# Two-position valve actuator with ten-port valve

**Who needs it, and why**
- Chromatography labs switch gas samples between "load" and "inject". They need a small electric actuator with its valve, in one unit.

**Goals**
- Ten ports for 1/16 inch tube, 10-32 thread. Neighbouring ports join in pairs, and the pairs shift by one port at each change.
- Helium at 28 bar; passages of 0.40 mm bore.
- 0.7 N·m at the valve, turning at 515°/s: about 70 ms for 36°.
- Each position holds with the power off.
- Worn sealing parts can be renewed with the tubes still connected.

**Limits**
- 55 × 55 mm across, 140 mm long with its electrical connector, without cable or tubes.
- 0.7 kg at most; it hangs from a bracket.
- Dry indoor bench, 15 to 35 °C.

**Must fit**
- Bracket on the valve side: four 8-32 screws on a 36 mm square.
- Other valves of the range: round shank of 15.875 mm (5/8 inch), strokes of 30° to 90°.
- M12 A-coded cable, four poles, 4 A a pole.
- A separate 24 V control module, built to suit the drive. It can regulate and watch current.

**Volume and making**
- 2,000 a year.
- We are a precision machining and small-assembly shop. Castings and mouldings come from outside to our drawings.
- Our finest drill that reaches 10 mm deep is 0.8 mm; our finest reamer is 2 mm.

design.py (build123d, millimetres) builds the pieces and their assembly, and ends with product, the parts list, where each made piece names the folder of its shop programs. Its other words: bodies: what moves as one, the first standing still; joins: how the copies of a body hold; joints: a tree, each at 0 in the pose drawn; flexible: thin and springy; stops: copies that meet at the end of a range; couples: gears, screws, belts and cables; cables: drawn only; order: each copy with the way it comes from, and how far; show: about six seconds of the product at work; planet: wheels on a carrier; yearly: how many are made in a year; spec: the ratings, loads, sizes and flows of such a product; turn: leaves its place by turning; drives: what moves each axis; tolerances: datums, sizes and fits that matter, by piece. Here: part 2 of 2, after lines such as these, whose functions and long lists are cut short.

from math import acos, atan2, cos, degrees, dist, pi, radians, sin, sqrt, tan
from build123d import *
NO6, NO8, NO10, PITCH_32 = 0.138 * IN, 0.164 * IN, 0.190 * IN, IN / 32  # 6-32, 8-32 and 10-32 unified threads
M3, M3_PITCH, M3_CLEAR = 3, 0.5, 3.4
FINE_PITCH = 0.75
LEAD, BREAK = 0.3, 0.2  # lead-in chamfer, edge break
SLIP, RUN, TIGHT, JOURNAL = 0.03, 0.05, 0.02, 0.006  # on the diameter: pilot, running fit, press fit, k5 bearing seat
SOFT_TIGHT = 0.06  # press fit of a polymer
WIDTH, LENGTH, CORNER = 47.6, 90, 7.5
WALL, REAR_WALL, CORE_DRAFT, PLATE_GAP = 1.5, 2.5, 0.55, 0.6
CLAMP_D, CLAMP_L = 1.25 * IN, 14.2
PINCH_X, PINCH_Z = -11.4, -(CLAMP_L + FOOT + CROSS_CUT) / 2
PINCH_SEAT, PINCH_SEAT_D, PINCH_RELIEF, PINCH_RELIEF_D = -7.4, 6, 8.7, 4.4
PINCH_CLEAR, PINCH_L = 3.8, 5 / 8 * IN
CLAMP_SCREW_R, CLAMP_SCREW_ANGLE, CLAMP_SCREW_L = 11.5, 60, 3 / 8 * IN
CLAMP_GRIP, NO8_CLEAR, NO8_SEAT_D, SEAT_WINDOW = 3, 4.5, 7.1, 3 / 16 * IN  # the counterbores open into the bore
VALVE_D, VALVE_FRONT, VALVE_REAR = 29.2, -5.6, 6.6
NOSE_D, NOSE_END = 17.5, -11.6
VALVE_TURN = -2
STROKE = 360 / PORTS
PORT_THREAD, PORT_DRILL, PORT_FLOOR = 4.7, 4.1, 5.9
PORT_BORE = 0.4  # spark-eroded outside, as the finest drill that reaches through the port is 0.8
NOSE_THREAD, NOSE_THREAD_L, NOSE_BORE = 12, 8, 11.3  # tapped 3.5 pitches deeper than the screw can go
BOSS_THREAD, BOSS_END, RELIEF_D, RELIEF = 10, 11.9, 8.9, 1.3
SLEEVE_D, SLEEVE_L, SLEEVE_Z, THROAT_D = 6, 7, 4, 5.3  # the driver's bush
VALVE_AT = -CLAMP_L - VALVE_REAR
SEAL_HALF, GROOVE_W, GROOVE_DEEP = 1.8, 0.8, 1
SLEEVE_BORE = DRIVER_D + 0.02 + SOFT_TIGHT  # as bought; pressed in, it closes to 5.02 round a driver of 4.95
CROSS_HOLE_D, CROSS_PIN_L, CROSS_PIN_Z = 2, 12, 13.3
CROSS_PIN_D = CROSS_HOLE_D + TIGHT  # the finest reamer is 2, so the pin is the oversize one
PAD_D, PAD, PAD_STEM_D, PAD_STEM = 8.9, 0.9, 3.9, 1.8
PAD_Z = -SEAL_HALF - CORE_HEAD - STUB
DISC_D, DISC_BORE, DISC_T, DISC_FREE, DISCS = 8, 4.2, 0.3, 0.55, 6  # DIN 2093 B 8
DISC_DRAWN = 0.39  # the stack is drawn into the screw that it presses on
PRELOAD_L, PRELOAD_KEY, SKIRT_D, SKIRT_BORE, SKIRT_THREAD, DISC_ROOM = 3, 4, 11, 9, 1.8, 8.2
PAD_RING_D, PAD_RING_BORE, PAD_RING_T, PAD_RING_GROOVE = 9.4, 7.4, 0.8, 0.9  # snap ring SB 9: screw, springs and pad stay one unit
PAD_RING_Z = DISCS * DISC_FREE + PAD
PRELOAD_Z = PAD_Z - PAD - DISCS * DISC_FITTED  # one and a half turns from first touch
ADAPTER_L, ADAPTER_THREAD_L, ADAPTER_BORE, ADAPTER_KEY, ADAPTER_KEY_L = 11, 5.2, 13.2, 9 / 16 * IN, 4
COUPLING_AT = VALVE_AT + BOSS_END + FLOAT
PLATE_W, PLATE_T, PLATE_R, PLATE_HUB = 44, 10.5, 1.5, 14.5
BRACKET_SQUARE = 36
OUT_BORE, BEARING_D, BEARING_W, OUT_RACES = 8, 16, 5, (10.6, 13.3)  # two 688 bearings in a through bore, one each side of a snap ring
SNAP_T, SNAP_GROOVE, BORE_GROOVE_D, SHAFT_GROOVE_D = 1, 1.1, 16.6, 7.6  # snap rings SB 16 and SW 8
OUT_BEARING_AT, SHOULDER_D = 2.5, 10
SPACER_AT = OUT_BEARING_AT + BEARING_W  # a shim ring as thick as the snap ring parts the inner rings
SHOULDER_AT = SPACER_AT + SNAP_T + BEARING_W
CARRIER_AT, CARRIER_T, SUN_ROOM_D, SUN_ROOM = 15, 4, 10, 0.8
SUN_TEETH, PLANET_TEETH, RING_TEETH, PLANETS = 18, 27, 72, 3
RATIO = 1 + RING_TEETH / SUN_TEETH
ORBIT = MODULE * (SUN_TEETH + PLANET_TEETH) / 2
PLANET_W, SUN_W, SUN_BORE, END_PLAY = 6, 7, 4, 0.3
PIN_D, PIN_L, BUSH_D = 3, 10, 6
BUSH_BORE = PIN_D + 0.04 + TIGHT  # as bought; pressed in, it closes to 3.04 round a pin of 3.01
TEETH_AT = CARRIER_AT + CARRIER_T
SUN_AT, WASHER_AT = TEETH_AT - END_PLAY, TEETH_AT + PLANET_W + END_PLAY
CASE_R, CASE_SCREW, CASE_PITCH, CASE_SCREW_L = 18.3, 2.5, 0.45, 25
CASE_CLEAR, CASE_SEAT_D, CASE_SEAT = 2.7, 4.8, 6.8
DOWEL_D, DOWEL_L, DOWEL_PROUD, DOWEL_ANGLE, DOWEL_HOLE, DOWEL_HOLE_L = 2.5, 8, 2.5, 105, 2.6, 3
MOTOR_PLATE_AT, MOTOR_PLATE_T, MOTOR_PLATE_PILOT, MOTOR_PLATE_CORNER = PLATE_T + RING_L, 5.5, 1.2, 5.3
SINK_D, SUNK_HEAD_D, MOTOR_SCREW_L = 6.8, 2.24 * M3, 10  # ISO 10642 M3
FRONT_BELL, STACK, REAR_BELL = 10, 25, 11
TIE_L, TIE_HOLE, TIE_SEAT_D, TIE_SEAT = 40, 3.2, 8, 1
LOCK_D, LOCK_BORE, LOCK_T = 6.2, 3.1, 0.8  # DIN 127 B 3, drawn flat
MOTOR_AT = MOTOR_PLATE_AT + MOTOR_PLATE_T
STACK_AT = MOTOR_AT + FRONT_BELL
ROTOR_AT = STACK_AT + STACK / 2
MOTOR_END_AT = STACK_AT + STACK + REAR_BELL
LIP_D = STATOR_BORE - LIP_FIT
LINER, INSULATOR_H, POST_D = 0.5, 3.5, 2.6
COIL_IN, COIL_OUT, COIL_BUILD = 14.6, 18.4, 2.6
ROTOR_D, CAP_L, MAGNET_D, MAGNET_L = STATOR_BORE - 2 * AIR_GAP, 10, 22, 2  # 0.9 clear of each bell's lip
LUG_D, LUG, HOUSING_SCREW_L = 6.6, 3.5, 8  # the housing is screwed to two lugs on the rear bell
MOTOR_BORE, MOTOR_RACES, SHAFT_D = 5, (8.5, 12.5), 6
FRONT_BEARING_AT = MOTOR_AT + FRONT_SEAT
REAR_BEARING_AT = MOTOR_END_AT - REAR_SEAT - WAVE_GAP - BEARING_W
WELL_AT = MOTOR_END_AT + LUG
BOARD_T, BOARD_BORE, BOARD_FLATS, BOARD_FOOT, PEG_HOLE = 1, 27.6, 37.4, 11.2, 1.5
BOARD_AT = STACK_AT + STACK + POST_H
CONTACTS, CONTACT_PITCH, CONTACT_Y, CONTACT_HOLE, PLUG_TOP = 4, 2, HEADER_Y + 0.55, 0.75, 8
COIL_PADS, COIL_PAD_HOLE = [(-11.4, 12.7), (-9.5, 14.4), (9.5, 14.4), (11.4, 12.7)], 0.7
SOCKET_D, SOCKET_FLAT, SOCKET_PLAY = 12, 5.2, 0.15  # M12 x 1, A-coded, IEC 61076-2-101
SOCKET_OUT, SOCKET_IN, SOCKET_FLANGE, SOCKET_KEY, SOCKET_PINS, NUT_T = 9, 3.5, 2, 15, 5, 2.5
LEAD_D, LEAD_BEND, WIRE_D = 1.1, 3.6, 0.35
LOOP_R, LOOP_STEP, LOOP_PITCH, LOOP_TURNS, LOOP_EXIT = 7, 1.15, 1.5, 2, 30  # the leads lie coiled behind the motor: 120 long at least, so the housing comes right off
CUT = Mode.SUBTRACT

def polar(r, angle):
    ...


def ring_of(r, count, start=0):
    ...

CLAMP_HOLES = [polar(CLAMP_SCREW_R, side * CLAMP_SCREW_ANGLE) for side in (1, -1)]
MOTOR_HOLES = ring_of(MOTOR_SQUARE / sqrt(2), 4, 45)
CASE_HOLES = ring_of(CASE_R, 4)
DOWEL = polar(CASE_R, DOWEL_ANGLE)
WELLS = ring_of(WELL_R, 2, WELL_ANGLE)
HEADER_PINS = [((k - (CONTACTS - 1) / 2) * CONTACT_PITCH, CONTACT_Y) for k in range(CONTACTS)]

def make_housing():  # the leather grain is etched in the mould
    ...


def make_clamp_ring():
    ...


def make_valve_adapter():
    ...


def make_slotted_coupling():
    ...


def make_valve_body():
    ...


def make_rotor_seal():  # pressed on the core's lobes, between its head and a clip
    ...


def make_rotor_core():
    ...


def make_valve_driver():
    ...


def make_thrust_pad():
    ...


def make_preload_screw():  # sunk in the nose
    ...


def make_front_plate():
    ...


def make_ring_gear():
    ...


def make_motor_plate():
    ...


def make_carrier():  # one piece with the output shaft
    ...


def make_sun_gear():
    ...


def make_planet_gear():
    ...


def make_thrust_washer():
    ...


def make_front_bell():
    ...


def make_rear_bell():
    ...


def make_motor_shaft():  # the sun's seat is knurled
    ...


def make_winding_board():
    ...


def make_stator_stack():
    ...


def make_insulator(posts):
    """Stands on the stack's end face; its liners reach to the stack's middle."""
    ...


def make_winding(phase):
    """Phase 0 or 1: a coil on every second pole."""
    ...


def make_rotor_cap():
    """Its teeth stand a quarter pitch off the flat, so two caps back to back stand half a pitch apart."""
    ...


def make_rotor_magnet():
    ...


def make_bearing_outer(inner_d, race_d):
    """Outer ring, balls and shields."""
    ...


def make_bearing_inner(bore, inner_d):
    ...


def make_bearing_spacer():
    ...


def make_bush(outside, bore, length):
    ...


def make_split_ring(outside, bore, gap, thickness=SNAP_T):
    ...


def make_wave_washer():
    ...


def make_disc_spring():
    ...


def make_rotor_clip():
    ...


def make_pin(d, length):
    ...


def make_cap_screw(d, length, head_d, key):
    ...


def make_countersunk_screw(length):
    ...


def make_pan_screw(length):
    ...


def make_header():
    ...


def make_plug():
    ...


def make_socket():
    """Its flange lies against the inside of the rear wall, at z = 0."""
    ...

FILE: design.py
def make_socket_nut():
    with BuildPart() as nut:
        with BuildSketch():
            RegularPolygon(SOCKET_KEY / 2, 6, major_radius=False)
            Circle(SOCKET_KEY / 2 + 0.9, mode=Mode.INTERSECT)
            Circle(SOCKET_D / 2, mode=CUT)
        extrude(amount=NUT_T)
    return nut.part


# ---------------------------------------------------------------- assembly

HEIGHT = WIDTH / 2
FLIP = Rot(0, 180, 0)


def at(station, spot=(0, 0), turn=0):
    """A place on the drive's axis, or beside it."""
    return Plane((station, spot[0], HEIGHT + spot[1]), x_dir=(0, 1, 0), z_dir=(1, 0, 0)).location * Rot(0, 0, turn)


def point(station, spot=(0, 0)):
    return [station, spot[0], HEIGHT + spot[1]]


PLANET_SPOTS = ring_of(ORBIT, PLANETS, VALVE_TURN)

if __name__ == "__main__":
    valve = at(VALVE_AT, turn=VALVE_TURN)
    output_seats, motor_seats = (OUT_BEARING_AT, SHOULDER_AT - BEARING_W), (FRONT_BEARING_AT, REAR_BEARING_AT)
    output_outer, output_inner = make_bearing_outer(*OUT_RACES), make_bearing_inner(OUT_BORE, OUT_RACES[0])
    motor_outer, motor_inner = make_bearing_outer(*MOTOR_RACES), make_bearing_inner(MOTOR_BORE, MOTOR_RACES[0])
    planet, planet_pin, dowel = make_planet_gear(), make_pin(PIN_D, PIN_L), make_pin(DOWEL_D, DOWEL_L)
    cap, disc = make_rotor_cap(), make_disc_spring()
    clamp_screw, case_screw = make_cap_screw(NO8, CLAMP_SCREW_L, 0.27 * IN, 9 / 64 * IN), make_cap_screw(CASE_SCREW, CASE_SCREW_L, 4.5, 2)
    motor_screw, tie_screw, housing_screw = make_countersunk_screw(MOTOR_SCREW_L), make_pan_screw(TIE_L), make_pan_screw(HOUSING_SCREW_L)
    planet_bush, lock_washer = make_bush(BUSH_D + TIGHT, BUSH_BORE, PLANET_W), make_split_ring(LOCK_D, LOCK_BORE, 0.4, LOCK_T)
    discs_at = VALVE_AT + PAD_Z - PAD
    assembly = Compound(children=[
        at(0) * make_front_plate(),  # Front plate-1
        at(0) * make_housing(),  # Housing-1
        *[at(WELL_AT + REAR_WALL, spot) * housing_screw for spot in WELLS],  # Housing screw
        at(0) * make_clamp_ring(),  # Clamp ring-1
        *[at(-CLAMP_GRIP, spot) * FLIP * clamp_screw for spot in CLAMP_HOLES],  # Mounting screw
        at(PINCH_Z, (PINCH_X, PINCH_SEAT)) * Rot(90, 0, 0) * make_cap_screw(NO6, PINCH_L, 0.22 * IN, 7 / 64 * IN),  # Pinch screw-1
        valve * make_valve_body(),  # Valve body-1
        at(-CLAMP_L) * make_valve_adapter(),  # Valve adapter-1
        valve * make_rotor_seal(),  # Rotor seal-1
        valve * make_rotor_core(),  # Rotor core-1
        at(VALVE_AT + SEAL_HALF) * make_rotor_clip(),  # Rotor clip-1
        at(VALVE_AT + PAD_Z) * make_thrust_pad(),  # Thrust pad-1
        *[(at(discs_at - (k + 1) * DISC_DRAWN) if k % 2 else at(discs_at - k * DISC_DRAWN) * FLIP) * disc for k in range(DISCS)],  # Disc spring
        at(VALVE_AT + PRELOAD_Z) * make_preload_screw(),  # Preload screw-1
        at(VALVE_AT + PRELOAD_Z + PAD_RING_Z) * make_split_ring(PAD_RING_D, PAD_RING_BORE, 2, PAD_RING_T),  # Pad snap ring-1
        at(VALVE_AT + SLEEVE_Z) * make_bush(SLEEVE_D + SOFT_TIGHT, SLEEVE_BORE, SLEEVE_L),  # Driver bush-1
        valve * make_valve_driver(),  # Valve driver-1
        valve * Location((-CROSS_PIN_L / 2, 0, CROSS_PIN_Z), (0, 90, 0)) * make_pin(CROSS_PIN_D, CROSS_PIN_L),  # Cross pin-1
        at(COUPLING_AT, turn=VALVE_TURN) * make_slotted_coupling(),  # Slotted coupling-1
        at(0, turn=VALVE_TURN) * make_carrier(),  # Carrier-1
        *[at(seat) * output_outer for seat in output_seats],  # Output bearing outer
        *[at(seat) * output_inner for seat in output_seats],  # Output bearing inner
        at(SPACER_AT) * make_split_ring(BORE_GROOVE_D, BORE_GROOVE_D - 3.5, 4),  # Bore snap ring-1
        at(SPACER_AT) * make_bearing_spacer(),  # Bearing spacer-1
        at(OUT_BEARING_AT - SNAP_T) * make_split_ring(SHAFT_GROOVE_D + 2.6, SHAFT_GROOVE_D, 1.5),  # Shaft snap ring-1
        *[at(CARRIER_AT, spot) * planet_pin for spot in PLANET_SPOTS],  # Planet pin
        *[at(TEETH_AT + END_PLAY / 2, spot, VALVE_TURN * (1 - RING_TEETH / PLANET_TEETH)) * planet for spot in PLANET_SPOTS],  # Planet gear
        *[at(TEETH_AT + END_PLAY / 2, spot) * planet_bush for spot in PLANET_SPOTS],  # Planet bush
        at(PLATE_T) * make_ring_gear(),  # Ring gear-1
        *[at(station, DOWEL) * dowel for station in (PLATE_T - DOWEL_PROUD, MOTOR_PLATE_AT + DOWEL_PROUD - DOWEL_L)],  # Dowel
        *[at(CASE_SEAT, spot) * FLIP * case_screw for spot in CASE_HOLES],  # Case screw
        at(WASHER_AT) * make_thrust_washer(),  # Thrust washer-1
        at(MOTOR_PLATE_AT) * make_motor_plate(),  # Motor plate-1
        *[at(MOTOR_PLATE_AT + (SINK_D - SUNK_HEAD_D) / 2, spot) * FLIP * motor_screw for spot in MOTOR_HOLES],  # Motor screw
        at(SUN_AT, turn=VALVE_TURN * RATIO) * make_sun_gear(),  # Sun gear-1
        at(SUN_AT) * make_motor_shaft(),  # Motor shaft-1
        at(ROTOR_AT - MAGNET_L / 2) * FLIP * cap,  # Rotor cap-1
        at(ROTOR_AT + MAGNET_L / 2) * cap,  # Rotor cap-2
        at(ROTOR_AT - MAGNET_L / 2) * make_rotor_magnet(),  # Rotor magnet-1
        *[at(seat) * motor_outer for seat in motor_seats],  # Motor bearing outer
        *[at(seat) * motor_inner for seat in motor_seats],  # Motor bearing inner
        at(REAR_BEARING_AT + BEARING_W) * make_wave_washer(),  # Wave washer-1
        at(MOTOR_AT) * make_front_bell(),  # Front bell-1
        at(STACK_AT) * make_stator_stack(),  # Stator stack-1
        at(STACK_AT) * FLIP * make_insulator(posts=False),  # Front insulator-1
        at(STACK_AT + STACK) * make_insulator(posts=True),  # Rear insulator-1
        at(ROTOR_AT) * make_winding(0),  # Phase A coils-1
        at(ROTOR_AT) * make_winding(1),  # Phase B coils-1
        at(MOTOR_END_AT) * FLIP * make_rear_bell(),  # Rear bell-1
        *[at(MOTOR_END_AT - TIE_SEAT, spot) * lock_washer for spot in MOTOR_HOLES],  # Lock washer
        *[at(MOTOR_END_AT - TIE_SEAT + LOCK_T, spot) * tie_screw for spot in MOTOR_HOLES],  # Tie screw
        at(BOARD_AT) * make_winding_board(),  # Winding board-1
        at(BOARD_AT + BOARD_T) * make_header(),  # Header-1
        at(BOARD_AT + BOARD_T) * make_plug(),  # Plug-1
        at(LENGTH - REAR_WALL) * make_socket(),  # Socket-1
        at(LENGTH) * make_socket_nut(),  # Socket nut-1
    ])


def copies(name, count):
    return [f"{name}-{k + 1}" for k in range(count)]


def made(name, material, finish):
    return {name: {"folder": name.lower().replace(" ", "_"), "material": material, "finish": finish, **({"threads": THREADS[name]} if name in THREADS else {})}}


def thread(male, d, pitch, start, end):
    return {"male": male, "d": d, "pitch": pitch, "from": [0, 0, start], "to": [0, 0, end]}


def put(way, travel, *names):
    return {"put": list(names), "from": way, "travel": travel}


def in_port(k):
    return point(VALVE_AT, polar(VALVE_D / 2 - PORT_THREAD, VALVE_TURN + k * STROKE))


def motor_lead(lane, contact, pin, colour):
    """From a contact of the plug, round its own lane of the service loop, and up into the socket's pin at that angle."""
    top, back, r = BOARD_AT + BOARD_T + PLUG_TOP, LENGTH - REAR_WALL - SOCKET_IN, LOOP_R + lane * LOOP_STEP
    start = degrees(atan2(contact[1], contact[0]) + acos(r / dist(contact, (0, 0))))

    def heading(angle):
        return [0, *polar(1, angle + 90)]

    def level(angle):
        return back - LOOP_PITCH * (angle - 90) / 360

    def beside(spot, angle, reach):
        return [a + reach * b for a, b in zip(spot, heading(angle)[1:])]

    leave, foot = 360 * LOOP_TURNS + pin - 180, polar(SOCKET_PINS / 2, pin)
    rise = max(LEAD_BEND, back - level(leave + 45))
    return {"d": LEAD_D, "finish": f"{colour} plastic", "through": [
        ["frame", point(top, contact), REAR],
        ["frame", point(top + LEAD_BEND, beside(contact, start, LEAD_BEND)), heading(start)],
        *[["frame", point(level(angle), polar(r, angle)), heading(angle)] for angle in (start, *range(180, leave + 1, 45))],
        ["frame", point(back - rise, beside(foot, pin - LOOP_EXIT, -rise)), heading(pin - LOOP_EXIT)],
        ["frame", point(back, foot), REAR]]}


def coil_end(angle, pad):
    """From the last turn of a coil, under the board and up through its pad."""
    start, crown = polar((COIL_IN + COIL_OUT) / 2, angle), STACK_AT + STACK + LINER + COIL_BUILD
    across = [["frame", point((crown + BOARD_AT) / 2, [(a + b) / 2 for a, b in zip(start, pad)]), [0, pad[0] - start[0], pad[1] - start[1]]]]
    return {"d": WIRE_D, "finish": "copper", "through": [
        ["frame", point(crown, start), REAR], *across * (dist(start, pad) > BOARD_AT - crown), ["frame", point(BOARD_AT, pad), REAR]]}


# N m at the valve: rated, against a stop, and to turn the rotor (610 N on the cone at 4.5 mm, friction 0.15; 0.28 once run in)
TORQUE, STALL, SEAL_FRICTION = 0.7, 1.6, 0.42
REAR, FRONT, BELOW = [1, 0, 0], [-1, 0, 0], [0, 0, -1]
STATOR = "frameless hybrid stepper motor, wound stator 42 x 25, bore honed to 25 H6, 2 phases, 1.2 A, 2.9 ohm, at least 0.30 N m, for a 24 V chopper drive"
ROTOR = "frameless hybrid stepper motor, bonded rotor 24.9 x 22, ground true to its D bore, 50 teeth"
THREADS = {
    "Valve body": [thread(True, BOSS_THREAD, FINE_PITCH, VALVE_REAR + RELIEF, BOSS_END), thread(False, NOSE_THREAD, FINE_PITCH, NOSE_END, NOSE_END + NOSE_THREAD_L)],
    "Valve adapter": [thread(False, BOSS_THREAD, FINE_PITCH, 0, ADAPTER_THREAD_L)],
    "Preload screw": [thread(True, NOSE_THREAD, FINE_PITCH, -PRELOAD_L, SKIRT_THREAD)],
}

product = {
    "name": "VICI two-position valve actuator with ten-port valve",
    "yearly": 2000,
    "pieces": {
        **made("Housing", "ABS", "#1d1e1c plastic"),
        **made("Clamp ring", "aluminium 6061-T6", "anodised aluminium"),
        **made("Valve adapter", "stainless steel 303", "stainless steel"),
        **made("Slotted coupling", "stainless steel 420", "stainless steel"),
        **made("Valve body", "stainless steel 316", "stainless steel"),  # Nitronic 60
        **made("Rotor seal", "PTFE", "#3a3530 plastic"),  # the bearing grade with 25% carbon
        **made("Rotor core", "stainless steel 420", "stainless steel"),
        **made("Valve driver", "stainless steel 420", "stainless steel"),
        **made("Thrust pad", "stainless steel 420", "stainless steel"),
        **made("Preload screw", "stainless steel 303", "stainless steel"),
        **made("Front plate", "aluminium 6061-T6", "anodised aluminium"),
        **made("Ring gear", "alloy steel 42CrMo4", "blackened steel"),
        **made("Motor plate", "aluminium 6061-T6", "anodised aluminium"),
        **made("Carrier", "alloy steel 42CrMo4", "steel"),
        **made("Planet gear", "alloy steel 42CrMo4", "steel"),
        **made("Sun gear", "alloy steel 42CrMo4", "steel"),
        **made("Thrust washer", "spring steel", "steel"),
        **made("Front bell", "aluminium A380", "aluminium"),
        **made("Rear bell", "aluminium A380", "aluminium"),
        **made("Motor shaft", "stainless steel 303", "stainless steel"),
        **made("Winding board", "FR4", "green plastic"),
        "Stator stack": {"bought": STATOR, "material": "electrical steel", "finish": "blackened steel", "grams": 135},
        **{name: {"bought": STATOR, "material": "PA6", "finish": "white plastic", "grams": 1} for name in ("Front insulator", "Rear insulator")},
        **{name: {"bought": STATOR, "material": "copper", "finish": "copper", "grams": 18.7} for name in ("Phase A coils", "Phase B coils")},
        "Rotor cap": {"bought": ROTOR, "material": "electrical steel", "finish": "steel", "grams": 32.7},
        "Rotor magnet": {"bought": ROTOR, "material": "NdFeB", "finish": "nickel", "grams": 5},
        "Output bearing outer": {"bought": "BEARING 688"},
        "Output bearing inner": {"bought": "BEARING 688"},
        "Bearing spacer": {"bought": "precision shim ring 8 x 10 x 1", "material": "steel C45", "finish": "blackened steel"},
        "Motor bearing outer": {"bought": "BEARING 625"},
        "Motor bearing inner": {"bought": "BEARING 625"},
        "Bore snap ring": {"bought": "snap ring (circlip) for bores SB 16", "material": "spring steel", "finish": "blackened steel", "flexible": True},
        "Shaft snap ring": {"bought": "snap ring (circlip) for shafts SW 8", "material": "spring steel", "finish": "blackened steel", "flexible": True},
        "Wave washer": {"bought": "wave washer for a 16 mm bearing, 15.7 x 13 x 0.2, free height 1.8", "material": "spring steel", "finish": "blackened steel", "flexible": True},
        "Disc spring": {"bought": "disc spring DIN 2093 B 8, 8 x 4.2 x 0.3, free height 0.55, stainless", "material": "stainless spring steel 301", "finish": "stainless steel", "flexible": True},
        "Pad snap ring": {"bought": "snap ring (circlip) for bores SB 9, stainless", "material": "stainless spring steel 301", "finish": "stainless steel", "flexible": True},
        "Rotor clip": {"bought": "DIN6799 3.2", "finish": "stainless steel"},
        "Cross pin": {"bought": "hardened and ground dowel pin, oversize, 2.02 x 12", "material": "stainless steel 420", "finish": "stainless steel"},
        "Planet pin": {"bought": "hardened and ground dowel pin ISO 8734 3 m6 x 10", "material": "bearing steel 100Cr6", "finish": "steel"},
        "Planet bush": {"bought": "oil-filled sintered bronze bush 3 x 6 x 6, bore 3.04 when fitted", "material": "sintered bronze", "finish": "bronze"},
        "Driver bush": {"bought": "dry-running polymer bush 5 x 6 x 7, bore 5.02 when fitted", "material": "PA6-GF30", "finish": "dark grey plastic"},  # with solid lubricant
        "Dowel": {"bought": "ISO2338 2.5x8"},
        "Case screw": {"bought": "ISO4762 M2.5x25"},
        "Motor screw": {"bought": "ISO10642 M3x10"},
        "Tie screw": {"bought": "pan head machine screw M3 x 40, cross recess, zinc plated", "material": "steel C45", "finish": "zinc steel",
                      "threads": [thread(True, M3, M3_PITCH, 0, -TIE_L)]},
        "Lock washer": {"bought": "lock washer DIN 127 B 3, captive on its screw", "material": "spring steel", "finish": "zinc steel"},
        "Housing screw": {"bought": "ISO7045 M3x8", "finish": "blackened steel"},  # with a nylon locking patch
        "Mounting screw": {"bought": "socket cap screw 8-32 x 3/8, stainless, with locking patch", "material": "stainless steel 304", "finish": "stainless steel",
                           "threads": [thread(True, NO8, PITCH_32, 0, -CLAMP_SCREW_L)]},
        "Pinch screw": {"bought": "socket cap screw 6-32 x 5/8, stainless", "material": "stainless steel 304", "finish": "stainless steel",
                        "threads": [thread(True, NO6, PITCH_32, 0, -PINCH_L)]},
        "Header": {"bought": "JST B4B-PH-K header, 4 poles, 2 A", "material": "PA6", "finish": "#eee8d5 plastic", "grams": 0.3},
        "Plug": {"bought": "JST PHR-4 plug with crimp contacts, 2 A", "material": "PA6", "finish": "white plastic", "grams": 0.3},
        "Socket": {"bought": "M12 panel connector, A-coded, 4 pins, 4 A, with long potted leads", "material": "brass", "finish": "nickel", "grams": 9,
                   "threads": [thread(True, SOCKET_D, 1, 0, REAR_WALL + SOCKET_OUT)]},
        "Socket nut": {"bought": "panel nut M12 x 1", "material": "brass", "finish": "nickel", "grams": 2, "threads": [thread(False, SOCKET_D, 1, 0, NUT_T)]},
    },
    # Lip and bearing seat of each bell are turned in one chucking, true to each other
    "tolerances": {name: {"features": [{"at": [0, 0, length + BREAK], "d": LIP_D, "size": "js6", "position": 0.02}]}
                   for name, length in (("Front bell", FRONT_BELL), ("Rear bell", REAR_BELL))},
    "bodies": {
        "frame": ["Front plate-1"],
        # Coupling, driver and valve rotor follow the carrier with 2 degrees of play each way
        "output": ["Carrier-1", *copies("Planet pin", PLANETS), *copies("Output bearing inner", 2), "Bearing spacer-1", "Shaft snap ring-1",
                   "Slotted coupling-1", "Cross pin-1", "Valve driver-1", "Rotor core-1", "Rotor seal-1", "Rotor clip-1"],
        "motor rotor": ["Motor shaft-1", "Sun gear-1", *copies("Rotor cap", 2), "Rotor magnet-1", *copies("Motor bearing inner", 2)],
        **{f"planet {k}": [f"Planet gear-{k}", f"Planet bush-{k}"] for k in range(1, PLANETS + 1)},
    },
    "joins": [
        ["Valve adapter-1", "Clamp ring-1", "clamp"],
        ["Cross pin-1", "Valve driver-1", "press"],
        ["Driver bush-1", "Valve body-1", "press"],  # and shut in between its shoulder and the driver's head
        *[[bush, gear, "press"] for bush, gear in zip(copies("Planet bush", PLANETS), copies("Planet gear", PLANETS))],
        *[[pin, "Carrier-1", "press"] for pin in copies("Planet pin", PLANETS)],
        *[[ring, "Carrier-1", "press"] for ring in copies("Output bearing inner", 2)],
        *[[pin, "Ring gear-1", "press"] for pin in copies("Dowel", 2)],
        ["Rotor seal-1", "Rotor core-1", "press"],
        ["Rotor clip-1", "Rotor core-1", "snap"],
        ["Pad snap ring-1", "Preload screw-1", "snap"],
        ["Shaft snap ring-1", "Carrier-1", "snap"],
        ["Bore snap ring-1", "Front plate-1", "snap"],
        *[[piece, "Motor shaft-1", "press"] for piece in ("Sun gear-1", *copies("Rotor cap", 2), *copies("Motor bearing inner", 2))],
        ["Rear insulator-1", "Winding board-1", "stake"],
        ["Header-1", "Winding board-1", "solder"],
        ["Plug-1", "Header-1", "press"],  # it clicks over two bumps
        ["Valve adapter-1", "Valve body-1", "glue"],
        ["Preload screw-1", "Valve body-1", "glue"],
        *[[screw, "Motor plate-1", "glue"] for screw in copies("Case screw", 4)],
        *[[screw, "Front bell-1", "glue"] for screw in copies("Motor screw", 4)],
    ],
    "joints": [
        # The stops are this valve's; the drive itself turns all round, and takes valves of 30 to 90 degrees.
        {"name": "valve", "type": "hinge", "on": "frame", "moves": "output", "at": point(SPACER_AT + SNAP_T / 2), "axis": REAR, "range": [0, STROKE]},
        {"name": "motor", "type": "hinge", "on": "frame", "moves": "motor rotor", "at": point(ROTOR_AT), "axis": REAR},
        *[{"name": f"planet {k}", "type": "hinge", "on": "output", "moves": f"planet {k}", "at": point(TEETH_AT + PLANET_W / 2, spot), "axis": REAR}
          for k, spot in enumerate(PLANET_SPOTS, 1)],
    ],
    "stops": [{"joint": "valve", "at": end, "between": ["Cross pin-1", "Valve body-1"]} for end in (0, STROKE)],
    "couples": [
        {"follows": "motor", "drive": "valve", "ratio": RATIO, "between": ["Sun gear-1", "Planet gear-1"], "planet": True},
        *[{"follows": f"planet {k}", "drive": "valve", "ratio": -RING_TEETH / PLANET_TEETH, "between": [f"Planet gear-{k}", "Ring gear-1"], "planet": True}
          for k in range(1, PLANETS + 1)],
    ],
    # The motor's 0.16 N m at 430 rpm, times 5, times 0.9; 36 degrees take 70 ms.
    "drives": [{"joint": "valve", "by": ["Stator stack-1", "Rotor cap-1"], "rated": TORQUE, "peak": TORQUE, "speed": 515, "brake": False}],

    # Supply: a 24 V adapter feeds the separate control module. Its two chopper bridges give up to 1.2 A a phase, sense the stall
    # and cut the current, which is the only stop circuit; the fuse belongs there. This unit has no brake, encoder, sensor or fan.
    # The coils lose 8 W during a stroke only; stack, front bell and gear case lead that to the mounting face.
    # Phase A: socket pins 3 and 4 (4 A) > red and blue lead (24 AWG) > plug contacts 1 and 4 (2 A) > board > coils 1, 3, 5, 7.
    # Phase B: socket pins 2 and 1 (4 A) > green and black lead (24 AWG) > plug contacts 2 and 3 (2 A) > board > coils 2, 4, 6, 8.
    "cables": [
        *[motor_lead(lane, contact, 315 + 90 * lane, colour) for lane, (contact, colour) in enumerate(zip(HEADER_PINS[::-1], ("blue", "black", "green", "red")))],
        *[coil_end(*way) for way in zip((175, 129, 51, 5), COIL_PADS)],
    ],
    "order": [
        {"put": ["Front plate-1"]},
        put(REAR, 10, "Bore snap ring-1"),
        {"group": "carrier", "steps": [
            {"put": ["Carrier-1"]},
            put(REAR, 12, *copies("Planet pin", PLANETS)),
            put(FRONT, 25, "Output bearing outer-2", "Output bearing inner-2")]},
        put(REAR, 30, "@carrier"),
        put(FRONT, 20, "Bearing spacer-1"),
        put(FRONT, 20, "Output bearing outer-1", "Output bearing inner-1"),  # pressed by its inner ring, with the carrier's disc on the anvil
        put(FRONT, 12, "Shaft snap ring-1"),
        {"group": "ring", "steps": [{"put": ["Ring gear-1"]}, put(FRONT, 10, "Dowel-1"), put(REAR, 10, "Dowel-2")]},
        put(REAR, 25, "@ring"),
        *[step for k in range(1, PLANETS + 1) for step in (
            {"group": f"planet {k}", "steps": [{"put": [f"Planet gear-{k}"]}, put(REAR, 10, f"Planet bush-{k}")]}, put(REAR, 15, f"@planet {k}"))],
        put(REAR, 10, "Thrust washer-1"),
        {"group": "motor", "steps": [
            {"put": ["Front bell-1"]},
            {"group": "stator", "steps": [
                {"put": ["Stator stack-1", "Front insulator-1", "Rear insulator-1", "Phase A coils-1", "Phase B coils-1"]},
                {"group": "board", "steps": [{"put": ["Winding board-1"]}, put(REAR, 8, "Header-1")]},
                put(REAR, 10, "@board")]},
            put(REAR, 20, "@stator"),
            {"group": "rotor", "steps": [
                {"put": ["Motor shaft-1"]},
                put(REAR, 35, *copies("Rotor cap", 2), "Rotor magnet-1"),
                put(FRONT, 25, "Motor bearing outer-1", "Motor bearing inner-1"),
                put(REAR, 12, "Motor bearing outer-2", "Motor bearing inner-2"),
                put(FRONT, 12, "Sun gear-1")]},
            put(REAR, 65, "@rotor"),
            {"group": "rear bell", "steps": [{"put": ["Rear bell-1"]}, put(FRONT, 15, "Wave washer-1")]},
            put(REAR, 20, "@rear bell"),
            *[step for k in range(1, 5) for step in (
                {"group": f"tie {k}", "steps": [{"put": [f"Tie screw-{k}"]}, put(FRONT, 45, f"Lock washer-{k}")]}, put(REAR, 47, f"@tie {k}"))],
            put(FRONT, 20, "Motor plate-1"),
            put(FRONT, 20, *copies("Motor screw", 4))]},
        put(REAR, 20, "@motor"),
        put(FRONT, 40, *copies("Case screw", 4)),
        {"group": "housing", "steps": [{"put": ["Housing-1"]}, put(FRONT, 105, "Socket-1"), put(REAR, 15, "Socket nut-1")]},
        put(REAR, 10, "Plug-1"),  # its leads reach out of the housing's mouth, and coil up again as that goes on
        put(REAR, 100, "@housing"),
        put(REAR, 25, *copies("Housing screw", 2)),
        put(FRONT, 15, "Clamp ring-1"),
        put(FRONT, 25, *copies("Mounting screw", 2)),
        put(FRONT, 20, "Slotted coupling-1"),
        {"group": "valve", "steps": [
            {"put": ["Valve body-1"]},
            put(REAR, 12, "Driver bush-1"),
            put(REAR, 15, "Valve adapter-1"),
            {"group": "driver", "steps": [{"put": ["Valve driver-1"]}, put([0, *polar(1, VALVE_TURN)], 12, "Cross pin-1")]},
            {**put(REAR, 15, "@driver"), "turn": {"at": point(VALVE_AT), "axis": REAR, "angle": STROKE / 2}},
            {"group": "valve rotor", "steps": [{"put": ["Rotor core-1"]}, put(REAR, 12, "Rotor seal-1"), put(BELOW, 8, "Rotor clip-1")]},
            put(FRONT, 20, "@valve rotor"),
            {"group": "preload", "steps": [
                {"put": ["Preload screw-1"]},
                *[put(REAR, 10, spring) for spring in copies("Disc spring", DISCS)[::-1]],
                put(REAR, 10, "Thrust pad-1"),
                put(REAR, 6, "Pad snap ring-1")]},
            put(FRONT, 12, "@preload")]},
        put(FRONT, 20, "@valve"),
        put(BELOW, 22, "Pinch screw-1"),
    ],
    "show": [
        {"move": {"valve": STROKE}, "seconds": 1.5}, {"move": {"valve": 0}, "seconds": 1.5},
        {"move": {"valve": STROKE}, "seconds": 0.75}, {"move": {"valve": 0}, "seconds": 0.75},
        {"move": {"valve": STROKE}, "seconds": 0.75}, {"move": {"valve": 0}, "seconds": 0.75},
    ],
    "spec": {
        "grams": 670,
        "size": [None, WIDTH, WIDTH],
        "volts": 24,
        # The rating is taken after the gearing
        "work": [{"drive": "valve", "by": "motor", "out": "valve", "travel": STROKE, "newtons": 1000 * SEAL_FRICTION, "rated": 1000 * TORQUE}],
        "loads": [{"joint": "valve", "newton_metres": STALL}],
        "mates": [["Front plate-1", f"holes {BRACKET_SQUARE}"], ["Front bell-1", "NEMA 17"]],
        "flows": [{"of": "helium", "bar": 28, "in": in_port(0), "out": in_port(side), "open": {"valve": angle}, "shut": {"valve": STROKE - angle}, "bore": PORT_BORE}
                  for side, angle in ((1, 0), (-1, STROKE))],
    },
}
